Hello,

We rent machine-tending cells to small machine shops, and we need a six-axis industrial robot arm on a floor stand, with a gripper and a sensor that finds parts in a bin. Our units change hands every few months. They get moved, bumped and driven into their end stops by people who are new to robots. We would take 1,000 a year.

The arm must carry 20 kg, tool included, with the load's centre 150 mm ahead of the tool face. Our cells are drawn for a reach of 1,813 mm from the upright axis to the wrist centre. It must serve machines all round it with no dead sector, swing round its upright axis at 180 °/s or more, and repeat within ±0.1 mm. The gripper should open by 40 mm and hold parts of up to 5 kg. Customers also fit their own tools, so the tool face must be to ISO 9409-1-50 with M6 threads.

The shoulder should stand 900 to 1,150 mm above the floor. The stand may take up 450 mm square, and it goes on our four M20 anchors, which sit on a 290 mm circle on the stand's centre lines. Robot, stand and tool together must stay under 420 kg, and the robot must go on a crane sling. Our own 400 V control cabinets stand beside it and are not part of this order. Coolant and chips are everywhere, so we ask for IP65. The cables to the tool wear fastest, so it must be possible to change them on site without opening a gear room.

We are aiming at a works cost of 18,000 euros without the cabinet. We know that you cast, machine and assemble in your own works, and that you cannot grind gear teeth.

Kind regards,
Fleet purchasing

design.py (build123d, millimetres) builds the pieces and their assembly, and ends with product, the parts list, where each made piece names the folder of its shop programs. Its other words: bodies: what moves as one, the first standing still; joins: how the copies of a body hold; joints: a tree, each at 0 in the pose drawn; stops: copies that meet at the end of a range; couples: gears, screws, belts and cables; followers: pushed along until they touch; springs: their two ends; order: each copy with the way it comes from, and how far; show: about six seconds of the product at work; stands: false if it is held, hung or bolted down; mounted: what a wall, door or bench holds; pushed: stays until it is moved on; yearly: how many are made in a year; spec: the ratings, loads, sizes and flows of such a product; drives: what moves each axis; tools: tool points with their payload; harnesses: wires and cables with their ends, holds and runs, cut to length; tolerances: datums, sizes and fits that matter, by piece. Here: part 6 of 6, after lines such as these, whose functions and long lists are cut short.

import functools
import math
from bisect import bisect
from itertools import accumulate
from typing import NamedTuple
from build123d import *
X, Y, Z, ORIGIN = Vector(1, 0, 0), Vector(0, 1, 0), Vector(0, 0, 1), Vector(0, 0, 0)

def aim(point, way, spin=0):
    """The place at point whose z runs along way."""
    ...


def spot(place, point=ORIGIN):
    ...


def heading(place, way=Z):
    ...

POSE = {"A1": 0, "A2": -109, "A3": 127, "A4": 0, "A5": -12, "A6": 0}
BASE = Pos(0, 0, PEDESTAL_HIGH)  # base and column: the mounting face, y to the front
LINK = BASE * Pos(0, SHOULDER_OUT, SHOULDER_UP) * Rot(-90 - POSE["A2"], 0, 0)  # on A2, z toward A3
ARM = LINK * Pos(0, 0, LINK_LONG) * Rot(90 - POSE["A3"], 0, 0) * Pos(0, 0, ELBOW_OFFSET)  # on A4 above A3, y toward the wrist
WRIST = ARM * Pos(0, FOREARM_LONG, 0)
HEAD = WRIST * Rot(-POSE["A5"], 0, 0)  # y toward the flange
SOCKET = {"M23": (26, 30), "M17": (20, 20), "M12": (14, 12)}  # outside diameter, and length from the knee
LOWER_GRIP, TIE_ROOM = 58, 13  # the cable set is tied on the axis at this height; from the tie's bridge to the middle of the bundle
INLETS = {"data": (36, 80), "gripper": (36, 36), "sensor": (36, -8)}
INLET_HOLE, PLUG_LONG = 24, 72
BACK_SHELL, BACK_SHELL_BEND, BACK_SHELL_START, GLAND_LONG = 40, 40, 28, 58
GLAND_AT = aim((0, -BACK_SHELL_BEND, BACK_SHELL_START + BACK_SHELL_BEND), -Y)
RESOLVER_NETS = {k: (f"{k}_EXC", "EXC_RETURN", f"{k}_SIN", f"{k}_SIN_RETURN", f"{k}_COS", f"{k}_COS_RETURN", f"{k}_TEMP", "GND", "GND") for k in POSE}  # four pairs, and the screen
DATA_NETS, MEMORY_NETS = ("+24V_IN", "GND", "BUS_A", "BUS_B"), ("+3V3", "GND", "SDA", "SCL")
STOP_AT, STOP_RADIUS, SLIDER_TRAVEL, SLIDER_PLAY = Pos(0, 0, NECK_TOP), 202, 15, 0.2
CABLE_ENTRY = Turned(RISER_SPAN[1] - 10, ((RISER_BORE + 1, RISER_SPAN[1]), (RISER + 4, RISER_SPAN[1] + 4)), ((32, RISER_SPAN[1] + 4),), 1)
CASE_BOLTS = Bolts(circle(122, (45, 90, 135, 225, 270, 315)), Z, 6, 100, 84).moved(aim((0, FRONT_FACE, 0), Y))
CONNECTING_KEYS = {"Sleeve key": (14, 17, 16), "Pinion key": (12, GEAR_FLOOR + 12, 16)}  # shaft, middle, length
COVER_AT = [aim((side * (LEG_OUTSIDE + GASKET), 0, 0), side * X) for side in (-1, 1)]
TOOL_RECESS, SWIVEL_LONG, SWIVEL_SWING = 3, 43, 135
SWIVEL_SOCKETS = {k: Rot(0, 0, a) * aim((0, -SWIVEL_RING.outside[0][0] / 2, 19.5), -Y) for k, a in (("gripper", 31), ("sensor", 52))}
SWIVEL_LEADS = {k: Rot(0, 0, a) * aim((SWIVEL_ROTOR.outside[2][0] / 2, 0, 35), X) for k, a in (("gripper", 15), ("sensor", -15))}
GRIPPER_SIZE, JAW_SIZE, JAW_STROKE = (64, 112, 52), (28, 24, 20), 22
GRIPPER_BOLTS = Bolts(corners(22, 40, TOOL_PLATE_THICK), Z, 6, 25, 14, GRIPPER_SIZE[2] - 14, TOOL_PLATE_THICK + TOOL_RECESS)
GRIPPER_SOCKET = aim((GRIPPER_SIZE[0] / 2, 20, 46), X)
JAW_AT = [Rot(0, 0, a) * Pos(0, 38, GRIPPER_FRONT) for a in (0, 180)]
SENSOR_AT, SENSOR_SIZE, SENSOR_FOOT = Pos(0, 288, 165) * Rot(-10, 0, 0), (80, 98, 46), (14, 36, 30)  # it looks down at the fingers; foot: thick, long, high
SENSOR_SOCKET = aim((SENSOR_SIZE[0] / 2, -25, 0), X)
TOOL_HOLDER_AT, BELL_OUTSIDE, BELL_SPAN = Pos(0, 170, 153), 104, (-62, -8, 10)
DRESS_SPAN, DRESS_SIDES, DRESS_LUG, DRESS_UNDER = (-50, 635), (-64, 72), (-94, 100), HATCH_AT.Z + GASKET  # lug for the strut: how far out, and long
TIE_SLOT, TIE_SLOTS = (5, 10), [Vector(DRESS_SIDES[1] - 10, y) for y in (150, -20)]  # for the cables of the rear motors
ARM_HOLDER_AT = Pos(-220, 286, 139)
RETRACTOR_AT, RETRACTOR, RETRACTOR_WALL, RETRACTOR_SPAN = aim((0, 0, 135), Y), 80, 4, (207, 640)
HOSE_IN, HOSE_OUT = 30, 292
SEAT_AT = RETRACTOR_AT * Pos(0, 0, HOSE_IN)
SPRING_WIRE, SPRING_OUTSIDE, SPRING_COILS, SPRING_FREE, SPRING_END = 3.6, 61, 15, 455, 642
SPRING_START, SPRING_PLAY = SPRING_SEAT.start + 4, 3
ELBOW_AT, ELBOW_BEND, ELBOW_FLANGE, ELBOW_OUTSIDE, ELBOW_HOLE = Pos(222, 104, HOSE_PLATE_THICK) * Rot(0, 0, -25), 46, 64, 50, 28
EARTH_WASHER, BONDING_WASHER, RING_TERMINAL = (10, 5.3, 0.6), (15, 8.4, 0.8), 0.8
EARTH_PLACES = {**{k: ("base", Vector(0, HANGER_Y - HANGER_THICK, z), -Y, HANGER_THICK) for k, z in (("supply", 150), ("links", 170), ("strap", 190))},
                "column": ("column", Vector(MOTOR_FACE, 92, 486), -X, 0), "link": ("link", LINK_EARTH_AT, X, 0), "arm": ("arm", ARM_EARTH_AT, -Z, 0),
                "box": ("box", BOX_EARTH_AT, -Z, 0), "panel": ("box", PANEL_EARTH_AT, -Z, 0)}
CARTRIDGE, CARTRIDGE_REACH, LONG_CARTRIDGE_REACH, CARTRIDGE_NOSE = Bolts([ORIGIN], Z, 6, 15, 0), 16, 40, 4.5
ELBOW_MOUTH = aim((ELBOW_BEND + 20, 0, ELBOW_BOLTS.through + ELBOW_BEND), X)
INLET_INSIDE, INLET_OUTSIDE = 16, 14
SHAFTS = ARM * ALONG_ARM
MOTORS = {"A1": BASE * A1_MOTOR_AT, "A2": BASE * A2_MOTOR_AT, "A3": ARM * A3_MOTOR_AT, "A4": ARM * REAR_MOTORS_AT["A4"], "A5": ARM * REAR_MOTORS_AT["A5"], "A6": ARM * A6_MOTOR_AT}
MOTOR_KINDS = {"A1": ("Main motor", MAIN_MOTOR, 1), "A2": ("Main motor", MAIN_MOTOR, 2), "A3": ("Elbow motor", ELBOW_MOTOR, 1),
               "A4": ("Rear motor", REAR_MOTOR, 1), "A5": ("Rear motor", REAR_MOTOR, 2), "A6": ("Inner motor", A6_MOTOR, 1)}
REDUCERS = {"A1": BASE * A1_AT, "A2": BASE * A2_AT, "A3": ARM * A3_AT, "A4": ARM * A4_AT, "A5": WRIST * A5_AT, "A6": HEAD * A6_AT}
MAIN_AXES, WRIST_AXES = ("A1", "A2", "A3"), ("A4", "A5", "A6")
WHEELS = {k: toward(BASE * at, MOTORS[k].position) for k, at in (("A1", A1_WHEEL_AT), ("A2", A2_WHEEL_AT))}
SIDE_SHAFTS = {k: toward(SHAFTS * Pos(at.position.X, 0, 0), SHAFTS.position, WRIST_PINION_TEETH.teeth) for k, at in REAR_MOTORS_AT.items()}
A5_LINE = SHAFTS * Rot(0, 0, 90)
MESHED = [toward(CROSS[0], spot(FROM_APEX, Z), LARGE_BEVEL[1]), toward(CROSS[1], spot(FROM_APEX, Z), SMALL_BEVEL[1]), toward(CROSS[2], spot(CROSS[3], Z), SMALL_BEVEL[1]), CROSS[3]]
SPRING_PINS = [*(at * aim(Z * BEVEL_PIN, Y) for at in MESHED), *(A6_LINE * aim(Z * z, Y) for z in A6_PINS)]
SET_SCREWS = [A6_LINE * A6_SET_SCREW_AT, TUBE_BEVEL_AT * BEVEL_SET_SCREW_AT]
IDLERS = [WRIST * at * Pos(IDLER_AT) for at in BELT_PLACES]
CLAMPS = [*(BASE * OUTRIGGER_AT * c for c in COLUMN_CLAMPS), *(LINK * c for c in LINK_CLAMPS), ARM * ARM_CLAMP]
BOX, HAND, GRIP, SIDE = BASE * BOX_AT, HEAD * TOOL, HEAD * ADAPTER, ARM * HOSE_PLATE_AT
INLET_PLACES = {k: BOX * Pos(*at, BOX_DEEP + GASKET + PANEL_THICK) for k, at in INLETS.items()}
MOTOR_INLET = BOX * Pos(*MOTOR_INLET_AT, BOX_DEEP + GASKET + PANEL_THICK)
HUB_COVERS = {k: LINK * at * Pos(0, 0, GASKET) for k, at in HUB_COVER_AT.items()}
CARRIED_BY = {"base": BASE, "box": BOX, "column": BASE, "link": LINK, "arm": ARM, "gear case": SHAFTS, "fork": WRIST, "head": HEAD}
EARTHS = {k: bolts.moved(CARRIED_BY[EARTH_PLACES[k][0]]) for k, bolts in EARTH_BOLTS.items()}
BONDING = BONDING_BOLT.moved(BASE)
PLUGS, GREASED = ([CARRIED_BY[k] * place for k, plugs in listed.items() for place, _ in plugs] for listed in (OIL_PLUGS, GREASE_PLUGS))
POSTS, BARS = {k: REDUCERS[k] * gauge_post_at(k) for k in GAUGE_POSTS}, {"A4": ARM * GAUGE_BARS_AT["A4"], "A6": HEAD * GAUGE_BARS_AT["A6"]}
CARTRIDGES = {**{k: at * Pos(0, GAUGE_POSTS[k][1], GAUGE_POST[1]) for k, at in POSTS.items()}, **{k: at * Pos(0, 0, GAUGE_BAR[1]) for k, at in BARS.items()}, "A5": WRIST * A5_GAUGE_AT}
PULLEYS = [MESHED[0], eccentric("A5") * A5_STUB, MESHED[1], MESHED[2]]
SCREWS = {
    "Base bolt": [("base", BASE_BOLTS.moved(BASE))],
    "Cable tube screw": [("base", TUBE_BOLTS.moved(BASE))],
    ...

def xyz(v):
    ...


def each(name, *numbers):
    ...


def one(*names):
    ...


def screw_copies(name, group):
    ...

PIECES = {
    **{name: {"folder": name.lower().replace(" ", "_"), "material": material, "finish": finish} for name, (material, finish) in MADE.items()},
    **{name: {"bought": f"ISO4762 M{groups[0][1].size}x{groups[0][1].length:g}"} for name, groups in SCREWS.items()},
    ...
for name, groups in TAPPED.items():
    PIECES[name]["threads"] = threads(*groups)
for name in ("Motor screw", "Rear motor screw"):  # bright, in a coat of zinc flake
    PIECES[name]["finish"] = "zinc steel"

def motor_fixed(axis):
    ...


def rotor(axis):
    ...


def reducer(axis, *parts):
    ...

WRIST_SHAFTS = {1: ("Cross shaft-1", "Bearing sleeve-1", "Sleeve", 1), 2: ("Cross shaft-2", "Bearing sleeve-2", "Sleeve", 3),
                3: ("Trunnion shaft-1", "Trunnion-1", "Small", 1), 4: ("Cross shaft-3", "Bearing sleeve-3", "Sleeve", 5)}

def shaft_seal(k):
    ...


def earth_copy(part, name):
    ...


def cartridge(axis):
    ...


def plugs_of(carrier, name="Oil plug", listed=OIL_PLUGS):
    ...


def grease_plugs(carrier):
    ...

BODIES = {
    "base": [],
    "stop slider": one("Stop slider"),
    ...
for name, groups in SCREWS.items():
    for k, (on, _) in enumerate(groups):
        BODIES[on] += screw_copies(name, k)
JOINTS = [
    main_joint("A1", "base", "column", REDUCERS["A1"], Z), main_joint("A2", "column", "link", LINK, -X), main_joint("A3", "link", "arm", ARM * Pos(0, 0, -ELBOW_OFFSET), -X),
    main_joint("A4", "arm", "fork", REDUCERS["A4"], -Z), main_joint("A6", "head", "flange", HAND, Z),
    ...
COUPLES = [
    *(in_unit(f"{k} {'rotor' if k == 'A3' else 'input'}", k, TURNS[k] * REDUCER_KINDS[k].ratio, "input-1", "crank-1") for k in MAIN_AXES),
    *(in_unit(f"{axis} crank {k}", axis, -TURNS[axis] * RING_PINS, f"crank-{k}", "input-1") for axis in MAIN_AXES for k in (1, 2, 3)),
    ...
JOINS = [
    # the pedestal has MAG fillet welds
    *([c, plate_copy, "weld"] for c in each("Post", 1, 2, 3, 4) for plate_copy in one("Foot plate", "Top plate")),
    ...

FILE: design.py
def put(copies, place=None, way=Z, travel=40, **more):
    copies = [copies] if isinstance(copies, str) else copies
    return {"put": copies, **({"from": xyz(heading(place, way)), "travel": travel} if place else {}), **more}


def drive(name, group=0):
    bolts = SCREWS[name][group][1]
    return {"put": screw_copies(name, group), "from": xyz(bolts.way), "travel": bolts.length}


def group(name, steps, place, way, travel):
    """Built on the bench, then fitted."""
    return {"group": name, "steps": steps}, put(f"@{name}", place, way, travel)


def whole_motor(axis):
    return [*motor_fixed(axis), rotor(axis)]


def whole_reducer(axis):
    return reducer(axis, "case", "carrier", "disc", "bearing", *(["crank", "output seal"] if axis in MAIN_AXES else []), *(["input"] if axis != "A3" else []))


def bearing(name, k):
    return [f"{name} bearing {side}-{k}" for side in ("inner", "outer")]


def main_reducer_steps(axis):
    wheel = [put(f"{axis} wheel-1", REDUCERS[axis]), drive("Wheel screw", MAIN_AXES.index(axis))] if axis in WHEELS else []
    seals = [f"{axis} reducer seal-1", *(["Cable tube seal-1"] if axis == "A1" else [])]
    return group(f"{axis} reducer", [put(whole_reducer(axis)), put(seals, in_place="opened"), *wheel], REDUCERS[axis], -Z, 100)


def main_motor_steps(axis):
    k, at = MAIN_AXES.index(axis), MOTORS[axis]
    gear = [put(f"Main pinion-{k + 1}", at), put(f"End washer-{k + 1}", at)] if axis in WHEELS else [put("A3 reducer input-1", at)]
    seal = put(f"Main motor seal-{k + 1}" if axis in WHEELS else "Elbow motor seal-1", in_place="opened")
    return *group(f"{axis} motor", [put(whole_motor(axis)), seal, *gear, drive("Pinion screw", k)], at, -Z, 80), drive("Motor screw", k)


def pin_step(k):
    return put(f"Spring pin-{k}", SPRING_PINS[k - 1], Z, 32)


def pinion_steps(k, axis):
    at = SIDE_SHAFTS[axis]
    return put(f"Wrist pinion-{k}", at), put(f"Pinion washer-{k}", at), drive("Wrist pinion screw", k - 1)


def earth_steps(*names):
    return [put(earth_copy(part, name), Location(), EARTHS[name].way, 10) for name in names for part in ("lock washer", "screw")]


def cross_shaft_steps(k, bevel):
    at, (shaft, holder, kind, first) = MESHED[k - 1], WRIST_SHAFTS[k]
    shim = [put(holder.replace("Bearing sleeve", "Sleeve shim"), at, -Z, 60)] if kind == "Sleeve" else []
    steps = [put(holder), put(shaft_seal(k), at, -Z), put(bearing(kind, first), at, -Z), put(shaft, at, Z, 70), put(bearing(kind, first + 1), at), put(bevel, at, -Z), pin_step(k), put(f"Shaft key-{k}", at, X, 10), *shim]
    return group(f"cross shaft {k}", steps, at, Z, 110)

def service_steps(carrier):
    return [put(c, places[int(c.split("-")[1]) - 1], Z, 12) for copies, places in ((plugs_of(carrier), PLUGS), (grease_plugs(carrier), GREASED)) for c in copies]


def cartridge_step(axis):
    return put(cartridge(axis), CARTRIDGES[axis], Z, CARTRIDGE_REACH + 2)


def gauge_post_steps(axis):
    return put(f"{axis} gauge post-1", REDUCERS[axis], -Z), drive(f"{axis} gauge screw"), cartridge_step(axis), put(f"{axis} hub pin-1", REDUCERS[axis], -Z, 20)


def gauge_bar_steps(k, axis):
    return put(f"Gauge bar-{k}", BARS[axis], Z, 10), drive("Gauge bar screw", k - 1), cartridge_step(axis)


def clamp_steps(k):
    return put(f"Conduit clamp-{k}", CLAMPS[k - 1], Y, 20), drive("Short clamp screw", k - 1) if k < 3 else drive("Clamp screw", k - 3)


ORDER = [
    put("Foot plate-1"), put(each("Post", 1, 2, 3, 4), BASE), put(each("Web", 1, 2, 3, 4), BASE, Z, 450), put("Top plate-1", BASE), put(one("Base pin", "Diamond pin"), BASE),
    *group("base", [
        put("Base-1"), *service_steps("base"), put(each("Stop pin", 1, 2), BASE), put("Stop slider-1", BASE), put("Stop guide-1", BASE), drive("Guide screw"),
        *group("column", [put("Column-1"), *service_steps("column"), put("Lip seal-1", BASE, -Z, 100), *main_reducer_steps("A1"), drive("A1 case screw"),
                          put(each("Lug pin", 1, 2), BASE, Y), put("Stop lug-1", BASE, Y), drive("Lug screw"), put("Lug buffer-1", BASE, -Z),
                          put("Long zeroing cartridge-1", BASE, Z, LONG_CARTRIDGE_REACH + 2)], BASE, Z, 80),
        drive("Main output screw"), put("Cable tube-1", BASE, -Z, 400), drive("Cable tube screw"), put("Cable hanger-1", BASE, -Z, 220), drive("Hanger screw")], BASE, Z, 40),
    put(each("Base washer", 1, 2, 3, 4), BASE, Z, 10), drive("Base bolt"),
    *group("outrigger", [put("Outrigger-1"), *clamp_steps(1), *clamp_steps(2)], BASE, Z, 20), drive("Outrigger screw"),
    put("Riser grommet-1", BASE), {"group": "riser", "steps": [put("Cable riser-1"), put("Tie plate-1", BASE, Y, 10)]}, put("@riser", path=[[0, 0, 8], [-4, 0, 0], [0, 0, 40]]),
    drive("Tie plate screw"), put("Cable entry-1", BASE), *main_motor_steps("A1"),
    *main_reducer_steps("A2"), drive("A2 case screw"), put("A2 stop block-1", BASE, X), drive("A2 stop screw"), *gauge_post_steps("A2"),
    *group("link", [put("Link arm-1"), put(each("Buffer", 1, 2), LINK, -X), *clamp_steps(3), *clamp_steps(4)], LINK, X, 25), put("A2 pressure ring-1", LINK, X, 110), drive("A2 output screw"),
    *main_motor_steps("A2"), put("Shoulder gasket-1", HUB_COVERS["A2"]), put("Shoulder cover-1", HUB_COVERS["A2"]), drive("Hub cover screw", 0),
    *group("arm", [put("Arm housing-1"), *service_steps("arm"), put("Grommet-1", ARM, -X), *clamp_steps(5), *main_reducer_steps("A3"), drive("A3 case screw"),
                   put("A3 stop block-1", ARM, X), drive("A3 stop screw"), *gauge_post_steps("A3"), put("Case pin-1", SHAFTS, Z, 12)], ARM, -X, 40),
    put("A3 pressure ring-1", LINK, X, 80), drive("A3 output screw"), *main_motor_steps("A3"), put("Elbow gasket-1", HUB_COVERS["A3"]), put("Elbow cover-1", HUB_COVERS["A3"]), drive("Hub cover screw", 1),
    *group("gear case", [
        put("Gear case-1"), put(each("Shaft seal", 1, 2), SHAFTS, Z, 55), put(bearing("Shaft", 1), SHAFTS, Z, 45), put(bearing("Shaft", 2), SHAFTS, Z, 45),
        put(each("Circlip", 1, 2), in_place="opened"), put(each("Connecting shaft", 1, 2), SHAFTS, -Z, 80), put(each("Shaft spacer", 1, 2), SHAFTS),
        *(put([f"{name}-{k}" for name in CONNECTING_KEYS], at, X, 8) for k, at in enumerate(SIDE_SHAFTS.values(), 1)), *pinion_steps(2, "A5"),
        *group("A6 motor", [put(whole_motor("A6")), put("Inner motor seal-1", in_place="opened")], SHAFTS, -Z, 40), drive("Inner motor screw"),
        *group("A6 shaft", [put("A6 shaft-1"), put("A6 sleeve-1", SHAFTS, -Z), pin_step(5)], SHAFTS, Z, 80), put("Set screw-1", SET_SCREWS[0], Z, 66), *service_steps("gear case"),
        put(bearing("Tube", 1), SHAFTS, Z, 380),
        *group("tubes", [put("A5 tube-1"), put("Needle bearing-1", SHAFTS), put("Inner seal-1", SHAFTS, -Z),
                         *group("A4 tube", [put("A4 tube-1"), put("A4 wheel-1", SHAFTS, -Z), put("Middle seal-1", SHAFTS, -Z), put(bearing("Tube", 2), SHAFTS, -Z), put("A4 key-1", SHAFTS, X, 10)], SHAFTS, -Z, 330),
                         put("A5 key-1", A5_LINE, X, 10), put("A5 wheel-1", SHAFTS, -Z)], SHAFTS, Z, 380),
        *pinion_steps(1, "A4")], SHAFTS, Z, 340),
    *group("forearm", [put("Forearm-1"), put("Wheel seal-1", SHAFTS, -Z)], SHAFTS, Z, 350),
    *(put(f"Forearm screw-{k}", path=[xyz(heading(ARM, Y * (CASE_BOLTS.length + 2))), xyz(heading(ARM, Vector(p.X, 0, p.Z)))]) for k, p in enumerate(CASE_BOLTS.points, 1)),
    put(each("Rear sleeve", 1, 2), SHAFTS, -Z, 60), put(whole_motor("A4"), SHAFTS, -Z), put(whole_motor("A5"), SHAFTS, -Z), drive("Rear motor screw", 0), drive("Rear motor screw", 1),
    put(whole_reducer("A4"), SHAFTS, Z, 100), drive("A4 case screw"), put(bearing("Tube", 3), SHAFTS),
    put("A5 key-2", A5_LINE, X, 10), put("Tube bevel-1", SHAFTS), put("Set screw-2", SET_SCREWS[1], Z, 8), put("Small bevel-1", SHAFTS), pin_step(6),
    put("Fork-1", SHAFTS, Z, 60), drive("Fork screw"), *service_steps("fork"), *gauge_bar_steps(1, "A4"),
    *cross_shaft_steps(1, "Large bevel-1"), drive("Sleeve screw", 0), *cross_shaft_steps(2, "Small bevel-2"), drive("Sleeve screw", 1),
    *group("head", [put("Head-1"), *service_steps("head"), *cross_shaft_steps(4, "Small bevel-4"), drive("Sleeve screw", 2),
                    put(whole_reducer("A6"), HAND, Z, 50), drive("A6 case screw")], HAND, Z, 110),
    put(whole_reducer("A5"), WRIST, -X, 50), drive("Leg screw", 0), drive("Head screw"), cartridge_step("A5"),
    *cross_shaft_steps(3, "Small bevel-3"), drive("Trunnion screw"),
    *group("bearing ring", [put("Bearing ring-1"), put(bearing("Support", 1), WRIST, -X)], WRIST, X, 40), drive("Leg screw", 1),
    *(step for k, at in enumerate(PULLEYS) for step in (put(f"Pulley-{k + 1}", at, Z, 20), put(f"Pulley washer-{k + 1}", at, Z, 10), drive("Pulley screw", k))),
    put(each("Belt", 1, 2), in_place="wound"),
    *(step for k, at in enumerate(IDLERS) for step in (put([f"Idler {part}-{k + 1}" for part in ("eccentric", "wheel")], at, Z, 20), drive("Idler screw", k))),
    *(step for k, at in enumerate(COVER_AT) for step in (put(f"Cover gasket-{k + 1}", WRIST * at), put(f"Side cover-{k + 1}", WRIST * at), drive("Cover screw", k))),
    put("Tool flange-1", HAND), drive("Flange screw"), put("Flange pin-1", HAND), *gauge_bar_steps(2, "A6"),
    put("Swivel stop-1", HEAD, -Z, 10), drive("Swivel stop screw"),
    *group("swivel", [put(one("Swivel rotor", "Swivel ring")), *group("bracket", [put("Swivel bracket-1"), put("Swivel holder-1", HEAD), drive("Tool holder screw")], HAND, -Z, 20),
                      drive("Bracket screw")], HAND, Z, 30),
    *group("tool plate", [put("Tool plate-1"), *group("sensor", [put("Sensor rail-1"), put("Sensor head-1", HEAD, -X, 20), drive("Sensor screw")], HAND, Z, 20), drive("Rail screw")], HAND, Z, 30),
    drive("Tool screw"), put([*one("Gripper body", "Gripper rotor"), *each("Gripper jaw", 1, 2)], HAND), {**drive("Gripper screw"), "travel": GRIPPER_BOLTS.length + GRIPPER_BOLTS.sunk},
    *(step for k, at in enumerate(JAW_AT) for step in (put(f"Finger-{k + 1}", GRIP * at, X, 20), drive("Finger screw", k))),
    *earth_steps("column", "link", "arm"),
    *group("hose plate", [put("Hose plate-1"), put("Hose elbow-1", SIDE), drive("Elbow screw")], SIDE, Z, 10), drive("Hose plate screw"),
    put("Hatch gasket-1", ARM), put("Dress plate-1", ARM), drive("Dress plate screw"), drive("Dress pad screw"),
    *group("strut", [put("Strut-1"), put("Hose holder-1", ARM), drive("Arm holder screw")], ARM, Z, 30), drive("Strut screw"),
    # on the bench, the hose goes through guide ring and tube; the seat is closed on it ahead of the tube, and spring and abutment follow over its free end
    *group("retractor", [
        put("Retractor tube-1"), put("Guide ring-1", SHAFTS, -Z), drive("Keel screw", 0),
        put("Spring seat-1", SHAFTS, Z, 420), put("Return spring-1", SHAFTS, Z, 400), put("Abutment-1", SHAFTS, Z, 60), drive("Keel screw", 1), put("Hose trumpet-1", SHAFTS, Z, 20)], ARM, Z, 30),
    drive("Foot screw"), put("Hose protector-1", HEAD, Z, 60),
    *earth_steps("supply", "links", "strap"), put("Box gasket-1", BOX),
    *group("connector box", [
        put("Connector box-1"), put(one("Resolver board", "Memory board"), BOX, -Z), drive("Board screw"), *earth_steps("box"), put("Panel gasket-1", BOX),
        *group("panel", [put("Connector panel-1"), put(each("Panel socket", 1, 2, 3), BOX), put(each("Socket nut", 1, 2, 3), BOX, -Z), put("Motor socket-1", BOX), drive("Socket screw"),
                         put(each("Housing nut", 1, 2, 3, 4), BOX, -Z, 10), *earth_steps("panel"), put("Earth nut-1", BOX, Z, 10)], BOX, Z, 30), drive("Panel screw")], BOX, Z, 45),
    drive("Box screw"), put([*each("Cable plug", 1, 2, 3), "Motor plug-1"], BOX), put("Bonding lock washer-1", Location(), BONDING.way, 10), drive("Bonding screw"),
]

# ---------------------------------------------------------------- wiring
#
# Rails, all from the controller's cabinet:
#   6 x three-phase, to 400 V   one drive channel a motor: A1, A2 6.5 A, A3 3.6 A, A4, A5 1.9 A and A6 1.4 A, on pins 1 to 24 of the motor socket (500 V, 13 A)
#   24 V, 0.5 to 0.9 A a brake  the cabinet's brake outputs, on pins 25 to 36, and two cores of each motor cable; without it the brakes hold
#   24 V, 0.2 A                 data socket to the resolver board, which makes 12 V for the excitation, 5 V for its input amplifiers, and 3.3 V for its processor and the memory board
#   24 V, 1 A and 0.4 A         a socket each for gripper and sensor, with a pair for data; their cables part at plugs behind the hose plate, and cross A6 on the feed-through's slip ring
# Each resolver and winding sensor reaches its own socket of the resolver board on twisted pairs, with the screen on its last pin;
# the board answers the controller on RS-485.
# The stop buttons are on cabinet and pendant: they cut the drives and the brakes' supply there. The cabinet also holds the breakers, and each drive
# channel trips on overload and on its motor's winding sensor; the resolver board has a fuse of its own.
# Each motor is earthed by a core of its cable; base, connector box, panel, column, link arm and arm by earth leads, so that no bearing or gasket
# lies in the way of a fault's current.

AMPS = {"A1": 6.5, "A2": 6.5, "A3": 3.6, "A4": 1.9, "A5": 1.9, "A6": 1.4}
BRAKE_AMPS = {"A1": 0.9, "A2": 0.9, "A3": 0.7, "A4": 0.5, "A5": 0.5, "A6": 0.5}
TOOL_AMPS = {"gripper": 1, "sensor": 0.4}
SIGNAL_COLOURS = ("white", "brown", "green", "yellow", "grey", "pink", "blue", "red", "clear")
MOTOR_PINS, EARTH_PIN = {axis: (*range(1 + 4 * k, 5 + 4 * k), 25 + 2 * k, 26 + 2 * k) for k, axis in enumerate(POSE)}, 37
MOTOR_CONTACTS = {"by": f"heavy-duty {EARTH_PIN}", "amps": 13, "mm2": 1.5}
# angled plugs of the motors, by the way that their cable leaves
EXITS = {"A1 power": Y, "A2 power": Vector(0, -0.6, -0.8)}


def motor_cores(axis):
    return [*((f"{axis}_{phase}", colour, AMPS[axis]) for phase, colour in zip("UVW", ("brown", "black", "grey"))), ("PE", "green-yellow", 0),
            (f"{axis}_BRAKE", "white", BRAKE_AMPS[axis]), (f"{axis}_BRAKE_0V", "blue", BRAKE_AMPS[axis])]


def tool_cores(name):
    return [(f"{name.upper()}_{net}", colour, amps) for net, colour, amps in (("24V", "brown", TOOL_AMPS[name]), ("A", "white", 0.05), ("0V", "blue", TOOL_AMPS[name]), ("B", "black", 0.05))]


def signal_cores(nets):
    return [(net, colour, 0.2) for net, colour in zip(nets, SIGNAL_COLOURS)]


def cable(kind, start, end, cores, start_pins=range(1, 99), end_pins=range(1, 99)):
    return {"kind": kind, "from": start, "to": end, "cores": [[net, str(a), str(b), colour, amps] for (net, colour, amps), a, b in zip(cores, start_pins, end_pins)]}


def plug(on, by, place, long, **more):
    return {"on": on, "by": by, "at": xyz(spot(place, Z * long)), "out": xyz(heading(place)), **more}


def motor_plugs(axis):
    ends = zip((f"{axis} power", f"{axis} resolver"), (6, 9), MOTOR_KINDS[axis][1].sockets)
    return {name: plug(motor_fixed(axis)[0], f"{size} {pins}", MOTORS[axis] * aim(knee, way), SOCKET[size][1], keyed="by its insert, and the length of its cable",
                       **({"exit": xyz(EXITS[name])} if name in EXITS else {})) for name, pins, (size, knee, way) in ends}


def inlet(name, outside=False):
    k, place = list(INLETS).index(name) + 1, INLET_PLACES[name]
    pair = [f"Panel socket-{k}", f"Cable plug-{k}"][::1 if outside else -1]
    return plug(pair[0], "M23 6", *((place, PLUG_LONG) if outside else (place * Rot(180, 0, 0), INLET_INSIDE)), drawn=pair[1], keyed="by the angle of its insert")


def ring_terminal(screw, bolts, washer, way_out):
    return {"on": screw, "by": f"ring M{bolts.size}", "at": xyz(bolts.points[0] + bolts.way * washer[2]), "out": xyz(way_out), "row": xyz(bolts.way)}


def earth(name, way_out):
    return ring_terminal(earth_copy("screw", name), EARTHS[name], EARTH_WASHER, heading(CARRIED_BY[EARTH_PLACES[name][0]], way_out))


def earth_wires(*leads):
    return [["PE", start, f"{end}.1", f"{mm2} mm2 green-yellow"] for start, end, mm2 in leads]


def board_socket(board, k):
    return {"board": f"{board} board-1", "ref": f"J{k}", "keyed": "by its label"}


def hold(place, way=Z, **how):
    return {"at": xyz(place.position), "along": xyz(heading(place, Vector(way).normalized())), **how}


def led(frame, *points):
    return [xyz(spot(frame, p)) for p in points]


def covered(cover, *via):
    return {"via": list(via), "cover": cover}


COUPLINGS = {"gripper": Vector(-60, 312, -104), "sensor": Vector(-60, 312, -121)}  # behind the hose plate


def coupling(name, way, other):
    return {"by": "M12 4", "body": "arm", "mates": f"{other}.{name} coupling", "at": xyz(spot(ARM, COUPLINGS[name])), "out": xyz(heading(ARM, way)), "keyed": "by its label"}


UPPER_GRIP = (CABLE_ENTRY.start + CABLE_ENTRY.end) / 2
CORE_PINS = {axis: range(1 + 6 * k, 7 + 6 * k) for k, axis in enumerate(POSE)}
CABLE_SET = {
    "name": "Cable set", "after": screw_copies("Hose plate screw", 0)[-1],
    "ends": {"motors": plug("Motor plug-1", place=MOTOR_INLET * Rot(180, 0, 0), long=INLET_INSIDE, drawn="Motor socket-1", **MOTOR_CONTACTS),
             **{name: inlet(name) for name in TOOL_AMPS}, **{f"{name} coupling": coupling(name, Y, "Hose package") for name in TOOL_AMPS},
             **{f"{axis} input": board_socket("Resolver", k) for k, axis in enumerate(POSE, 1)},
             **{name: end for axis in POSE for name, end in motor_plugs(axis).items()},
             "jackets": {"by": "strip", "body": "column", "at": xyz(spot(BASE, Z * (CABLE_ENTRY.start - 3))), "along": xyz(Z)},
             **{f"{name} earth": earth(name, way) for name, way in (("supply", -Z), ("links", -X), ("column", Z), ("link", -Z), ("arm", -X))}},
    "holds": {"board": hold(BASE * Pos(-50, -150, 112), (0.3, 0.5, -0.8)), "root": hold(BASE * Pos(0, -90, 22), Y),
              "hanger": hold(BASE * Pos(0, 0, LOWER_GRIP), tie="Cable hanger-1"),
              "column": hold(BASE * Pos(0, 0, UPPER_GRIP), by="Cable entry-1"), "shoulder": hold(BASE * Pos(-64, -10, 535), -Z),
              **{f"clamp {k}": hold(at, by=f"Conduit clamp-{k}") for k, at in enumerate(CLAMPS, 1)},
              "link": hold(CLAMPS[2] * Pos(0, 0, -30)), "elbow": hold(ARM * Pos(-34, 250, -80), -X), "rear": hold(ARM * Pos(92, -70, 4), (-0.1, 0, -1)),
              **{f"tie {k}": hold(ARM * Pos(p.X + 6, p.Y, DRESS_UNDER - 11), Y, tie="Dress plate-1", after=screw_copies("Dress pad screw", 0)[-1]) for k, p in enumerate(TIE_SLOTS, 1)}},
    "runs": [
        *([f"{axis} input", long, "board"] for axis, long in zip(POSE, (102, 79, 79, 82, 82, 106))), covered("ties", "board", 125, "root"),
        covered("ties", "motors", 235, *led(BASE, (70, -185, 148), (36, -152, 70)), "root"),
        ["gripper", 230, *led(BASE, (36, -180, 150), (22, -150, 60)), "root"], ["sensor", 190, *led(BASE, (36, -190, 110), (14, -150, 45)), "root"],
        ["supply earth", 165, *led(BASE, (0, -75, 105), (0, -108, 75), (0, -115, 38)), "root"], ["links earth", 205, *led(BASE, (-28, -62, 160), (-16, -105, 90), (-6, -115, 38)), "root"],
        ["root", 115, *led(BASE, (0, -35, 18)), "hanger"],
        # Along the axis everything lies loose and greased. A1 twists it by 360 degrees a metre: the thin screened cables bear 370, and the motors'
        # leads, which run as single cores in the earthed metal of base, tube and riser, three times that. Their screens end in the cable entry.
        ["hanger", 512, "jackets"], ["jackets", 10, "column"],
        covered("sleeve", "column", 165, *led(BASE, (-9, -1, 606), (-32, -5, 616), (-57, -9, 602), (-64, -10, 570)), "shoulder"),
        ["shoulder", 160, *led(BASE, (-70, -8, 490), (-100, -20, 462)), "A1 power"], ["shoulder", 160, *led(BASE, (-72, -12, 490), (-100, -35, 476)), "A1 resolver"],
        ["shoulder", 205, *led(BASE, (-66, -6, 460), (-72, 22, 420), (-70, 58, 418)), "A2 power"], ["shoulder", 200, *led(BASE, (-70, 4, 490), (-92, 56, 478)), "A2 resolver"],
        ["shoulder", 215, *led(BASE, (-62, 2, 500), (-52, 34, 505), (-40, 66, 535), (-28, 88, 528)), "column earth"],
        covered("sleeve", "column", 425, *led(BASE, (9, -6, 606), (34, -22, 619), (60, -40, 602), (68, -50, 540), (76, -64, 450), (112, -92, 374)), "clamp 1"),
        covered("sleeve", "clamp 1", 160, *led(BASE, (250, -80, 350), (274, -30, 364)), "clamp 2"),
        covered("sleeve", "clamp 2", 425, *led(BASE, (273, 77, 425), (273, 149, 455), (273, 177, 525), (273, 136, 591)), "clamp 3"),
        ["clamp 3", 30, "link"], ["link", 58, "link earth"], covered("sleeve", "link", 411, "clamp 4"),
        covered("sleeve", "clamp 4", 700, *led(LINK, (275, -45, 740), (280, -20, 805), (250, 70, 825), (170, 200, 800), (70, 260, 720)), "clamp 5"),
        ["clamp 5", 34, "elbow"], ["elbow", 75, *led(ARM, (-60, 254, -78), (-70, 272, -64)), "arm earth"],
        ["elbow", 255, *led(ARM, (-62, 225, -130), (-85, 180, -190), (-120, 130, -216)), "A3 power"], ["elbow", 305, *led(ARM, (-62, 235, -135), (-100, 190, -195), (-165, 120, -215)), "A3 resolver"],
        # the cables of the rear motors turn back under the arm, and run along its right side under the dress plate
        covered("sleeve", "elbow", 395, *led(ARM, (-62, 236, -92), (-48, 208, -108), (20, 206, -98), (78, 204, -60), (97, 202, 0), (84, 192, 48)), "tie 1"), covered("sleeve", "tie 1", 171, "tie 2"),
        covered("sleeve", "tie 2", 94, *led(ARM, (76, -48, 54), (88, -68, 30)), "rear"),
        ["rear", 195, *led(ARM, (82, -70, -42), (50, -72, -56), (0, -78, -57)), "A4 power"], ["rear", 225, *led(ARM, (82, -66, -42), (50, -66, -54), (-25, -74, -57)), "A4 resolver"],
        ["rear", 101, *led(ARM, (82, -76, -40), (66, -96, -54)), "A5 power"], ["rear", 130, *led(ARM, (82, -70, -42), (52, -80, -56)), "A5 resolver"],
        *(["elbow", 315, *led(ARM, (-64, 205, -84), (-80, 160, -84), (-62, 135 + side, -84), (-20, 130 + side, -84), (0, 95, -50)), f"A6 {name}"] for name, side in (("power", 5), ("resolver", -5))),
        *(["elbow", 245, *led(ARM, (-70, 285, -76), (-68, 352, -56), (-64, 390, at.Z + 28)), f"{name} coupling"] for name, at in COUPLINGS.items())],
    "wires": [*earth_wires((f"motors.{EARTH_PIN}", "supply earth", 1.5), ("links earth.1", "column earth", 1.5), ("column earth.1", "link earth", 1.5), ("link earth.1", "arm earth", 1.5)),
              *([net, f"motors.{pin}", f"jackets.{core}", f"1 mm2 PTFE 600 V {colour}", amps] for axis in POSE for (net, colour, amps), pin, core in zip(motor_cores(axis), MOTOR_PINS[axis], CORE_PINS[axis]))],
    "cables": [*(cable("6x1 screened robot cable", "jackets", f"{axis} power", motor_cores(axis), pins) for axis, pins in CORE_PINS.items()),
               *(cable("4x2x0.14 screened robot cable", f"{axis} input", f"{axis} resolver", signal_cores(nets)) | {"d": 5.4} for axis, nets in RESOLVER_NETS.items()),
               *(cable("4x0.25 screened robot cable", name, f"{name} coupling", tool_cores(name)) for name in TOOL_AMPS)]}

# The tool hose wears fastest, so it is a harness of its own, and is changed together with its retractor. From the holder on the arm to the swivel it is
# one length that slides through the retractor, and the loop over the arm is its store.
HOSE_COVER = "conduit 26"
HOSE_LOOP = ((-230, 170, 137), (-260, 48, 132), (-235, -76, 127), (-150, -112, 126), (-55, -58, 131), (-5, 90, 135), (0, 210, 135), (0, 690, 135))
HOSE_PACKAGE = {
    "name": "Hose package", "after": screw_copies("Keel screw", 0)[-1],
    "ends": {**{f"{name} coupling": coupling(name, -Y, "Cable set") for name in TOOL_AMPS},
             **{name: plug("Swivel ring-1", "M12 4", HAND * at, SOCKET["M12"][1], keyed="by the length of its cable") for name, at in SWIVEL_SOCKETS.items()}},
    "holds": {"plate": hold(SIDE * ELBOW_AT * Pos(0, 0, 4)), "hose start": hold(SIDE * ELBOW_AT * ELBOW_MOUTH * Pos(0, 0, -8), by="Hose elbow-1"),
              "arm holder": hold(ARM * ARM_HOLDER_AT, Y, by="Hose holder-1"), "tool holder": hold(HEAD * TOOL_HOLDER_AT, Y, by="Swivel holder-1")},
    "runs": [["gripper coupling", 66, "plate"], ["sensor coupling", 69, "plate"], ["plate", 83, "hose start"],
             covered(HOSE_COVER, "hose start", 348, *led(ARM, (-158, 343, -34), (-184, 376, 28), (-210, 363, 104)), "arm holder"),
             covered(HOSE_COVER, "arm holder", 1690, *led(ARM, *HOSE_LOOP), "tool holder"),
             ["tool holder", 160, *led(HEAD, (16, 204, 158), (54, 198, 152), (68, 178, 116)), "gripper"], ["tool holder", 200, *led(HEAD, (20, 204, 156), (68, 196, 144), (96, 178, 98)), "sensor"]],
    "cables": [cable("4x0.25 screened robot cable", f"{name} coupling", name, tool_cores(name)) for name in TOOL_AMPS]}
for point in (HOSE_PACKAGE["ends"] | HOSE_PACKAGE["holds"]).values():
    point["after"] = screw_copies("Foot screw", 0)[-1]

# each tool: its piece and socket, the way that its angled plug looks, and the length of its lead from the feed-through
TOOL_PLUGS = {"gripper": ("Gripper body-1", GRIP * GRIPPER_SOCKET, -Y, 68), "sensor": ("Sensor head-1", HEAD * SENSOR_AT * SENSOR_SOCKET, -Z, 200)}
TOOL_LEADS = [
    {"name": f"{name.title()} lead", "after": screw_copies("Finger screw", 1)[-1],
     "ends": {"swivel": plug("Swivel rotor-1", "lead", HAND * SWIVEL_LEADS[name], 0), name: plug(on, "M12 4", at, SOCKET["M12"][1], exit=xyz(heading(HEAD, way)), keyed="by the length of its cable")},
     "runs": [["swivel", long, name]], "cables": [cable("4x0.25 screened robot cable", "swivel", name, tool_cores(name))]} for name, (on, at, way, long) in TOOL_PLUGS.items()]

BOX_LEADS = [
    {"name": "Data lead", "after": screw_copies("Panel screw", 0)[-1], "ends": {"data": inlet("data"), "board": board_socket("Resolver", 7)},
     "runs": [covered("twisted", "data", 195, *led(BOX, (20, 76, -30), (-60, 70, -30)), "board")],
     "wires": [[net, f"data.{k}", f"board.{k}", f"AWG24 {colour}", amps] for k, (net, colour, amps) in enumerate(signal_cores(DATA_NETS), 1)]},
    {"name": "Memory lead", "after": screw_copies("Board screw", 0)[-1], "ends": {"board": board_socket("Resolver", 8), "memory": board_socket("Memory", 1)},
     "runs": [covered("twisted", "board", 240, *led(BOX, (10, 60, -8), (8, -70, -8)), "memory")],
     "wires": [[net, f"board.{k}", f"memory.{k}", f"AWG26 {colour}", 0.01] for k, (net, colour, _) in enumerate(signal_cores(MEMORY_NETS), 1)]},
    {"name": "Earth strap", "after": earth_copy("screw", "strap"), "ends": {"hanger": earth("strap", X), "box": earth("box", Y), "panel": earth("panel", -Y)},
     "holds": {"fork": hold(BASE * Pos(34, -186, 44), (0, -1, -0.3))},
     "runs": [["hanger", 250, *led(BASE, (45, -70, 180), (70, -120, 90)), "fork"], ["fork", 52, "box"], ["fork", 57, "panel"]],
     "wires": earth_wires(("hanger.1", "box", 2.5), ("hanger.1", "panel", 2.5))}]

TO_CABINET = {"motors": ("37x1 screened cable", [*(c for axis in POSE for c in motor_cores(axis)), ("PE", "green-yellow", 0)], [*(p for pins in MOTOR_PINS.values() for p in pins), EARTH_PIN]),
              "data": ("4x0.25 screened cable", signal_cores(DATA_NETS), range(1, 5)), **{name: ("4x0.25 screened cable", tool_cores(name), range(1, 5)) for name in TOOL_AMPS}}
CABINET_PINS = [1, *(1 + n for n in accumulate(len(cores) for _, cores, _ in TO_CABINET.values()))]
CONNECTING_CABLES = {
    "name": "Connecting cables",
    "ends": {"motors": plug("Motor socket-1", place=MOTOR_INLET * GLAND_AT, long=GLAND_LONG, drawn="Motor plug-1", **MOTOR_CONTACTS), **{name: inlet(name, True) for name in INLETS},
             "bonding": ring_terminal("Bonding screw-1", BONDING, BONDING_WASHER, -Y), "cabinet": {"by": "open", "at": xyz(spot(BASE, (78, -475, -32))), "out": xyz(Y)}},
    "holds": {"sleeve": hold(BASE * Pos(78, -385, -22), (0, -0.95, -0.3))},
    "runs": [*([name, long, "sleeve"] for name, long in zip((*TO_CABINET, "bonding"), (126, 270, 225, 180, 260))), covered("sleeve", "sleeve", 92, "cabinet")],
    "wires": earth_wires((f"cabinet.{CABINET_PINS[-1]}", "bonding", 16)),
    "cables": [cable(kind, "cabinet", name, cores, range(first, first + len(cores)), pins) for (name, (kind, cores, pins)), first in zip(TO_CABINET.items(), CABINET_PINS)]}
HARNESSES = [CABLE_SET, HOSE_PACKAGE, *TOOL_LEADS, *BOX_LEADS, CONNECTING_CABLES]

# rated and peak torque in N m, and degrees a second
RATINGS = {"A1": (970, 2400, 200), "A2": (1200, 3000, 175), "A3": (510, 1400, 190), "A4": (83, 230, 430), "A5": (78, 156, 430), "A6": (42, 100, 630)}
COUPLED = {"A5": {"with": "A4"}, "A6": {"with": "A4"}}  # their shafts pass through A4; that of A6 passes through A5 too

product = {
    "name": "Six-axis industrial robot, 20 kg payload, 1813 mm reach",
    "yearly": 1000,
    "pieces": PIECES,
    "bodies": BODIES,
    "joins": JOINS,
    "joints": JOINTS,
    "couples": COUPLES,
    "drives": [*({"joint": k, "by": [motor_fixed(k)[1], rotor(k)], "rated": rated, "peak": peak, "speed": speed, "brake": True, **COUPLED.get(k, {})} for k, (rated, peak, speed) in RATINGS.items()),
               {"joint": "jaw 1", "by": one("Gripper body", "Gripper rotor"), "rated": 400, "peak": 500, "speed": 60, "brake": True}],
    # beyond the ranges of A2 and A3, which are the controller's, the link arm's buffers meet the stop blocks
    "followers": [{"joint": "stop slider", "between": one("Stop slider", "Lug buffer"), "pushed": True}],
    "stops": [*({"joint": "stop slider", "at": at, "between": one("Stop slider", "Stop guide")} for at in (-SLIDER_TRAVEL, SLIDER_TRAVEL)),
              *({"joint": "jaw 1", "at": at, "between": one("Gripper jaw", "Gripper body")} for at in (0, JAW_STROKE)),
              *({"joint": "hose swivel", "at": at, "between": one("Swivel bracket", "Swivel stop")} for at in (-SWIVEL_SWING, SWIVEL_SWING)),
              *({"joint": "spring seat", "at": at, "between": one("Spring seat", end)} for at, end in ((-HOSE_IN, "Guide ring"), (HOSE_OUT, "Abutment")))],
    "springs": [{"copy": "Return spring-1", "from": ["spring seat", xyz(spot(ARM * SEAT_AT, Z * SPRING_START))], "to": ["arm", xyz(spot(ARM * RETRACTOR_AT, Z * SPRING_END))]}],
    # the rated load takes in the tool, and has its centre this far ahead of the flange
    "tools": [{"on": "Tool flange-1", "at": xyz(spot(HAND, 150 * Z)), "payload_kg": 20}],
    "harnesses": HARNESSES,
    "order": ORDER,
    # the guide's pin holes are reamed together with those of the base
    "tolerances": {"together": [["Stop guide", "Base"]]},
    "stands": False,
    "mounted": ["Foot plate-1"],
    "show": [{"move": {"A1": 100, "A2": 25, "A3": -25, "A4": 40, "A5": 50, "A6": -60, "hose swivel": -20, "spring seat": 85}, "seconds": 1.6},
             {"move": {"A2": 58, "A3": -30, "A4": 0, "A5": 56, "A6": 0, "hose swivel": 0, "spring seat": 130}, "seconds": 1},
             {"move": {"jaw 1": JAW_STROKE}, "seconds": 0.4},
             {"move": {"A2": 15, "A3": -20, "A5": 60, "spring seat": 135}, "seconds": 0.9},
             {"move": {"A1": 0, "A2": 0, "A3": 0, "A4": 0, "A5": 0, "A6": 90, "spring seat": 100}, "seconds": 1.6},
             {"move": {"jaw 1": 0, "A6": 0, "spring seat": 0}, "seconds": 0.6}],
    # the robot's 250 kg, and an estimate of 115 kg for the pedestal and 13 kg for hose package and tool
    "spec": {"grams": 378000, "volts": 400, "ip": 65, "mates": [["Tool flange-1", "PCD 50"]]},
}
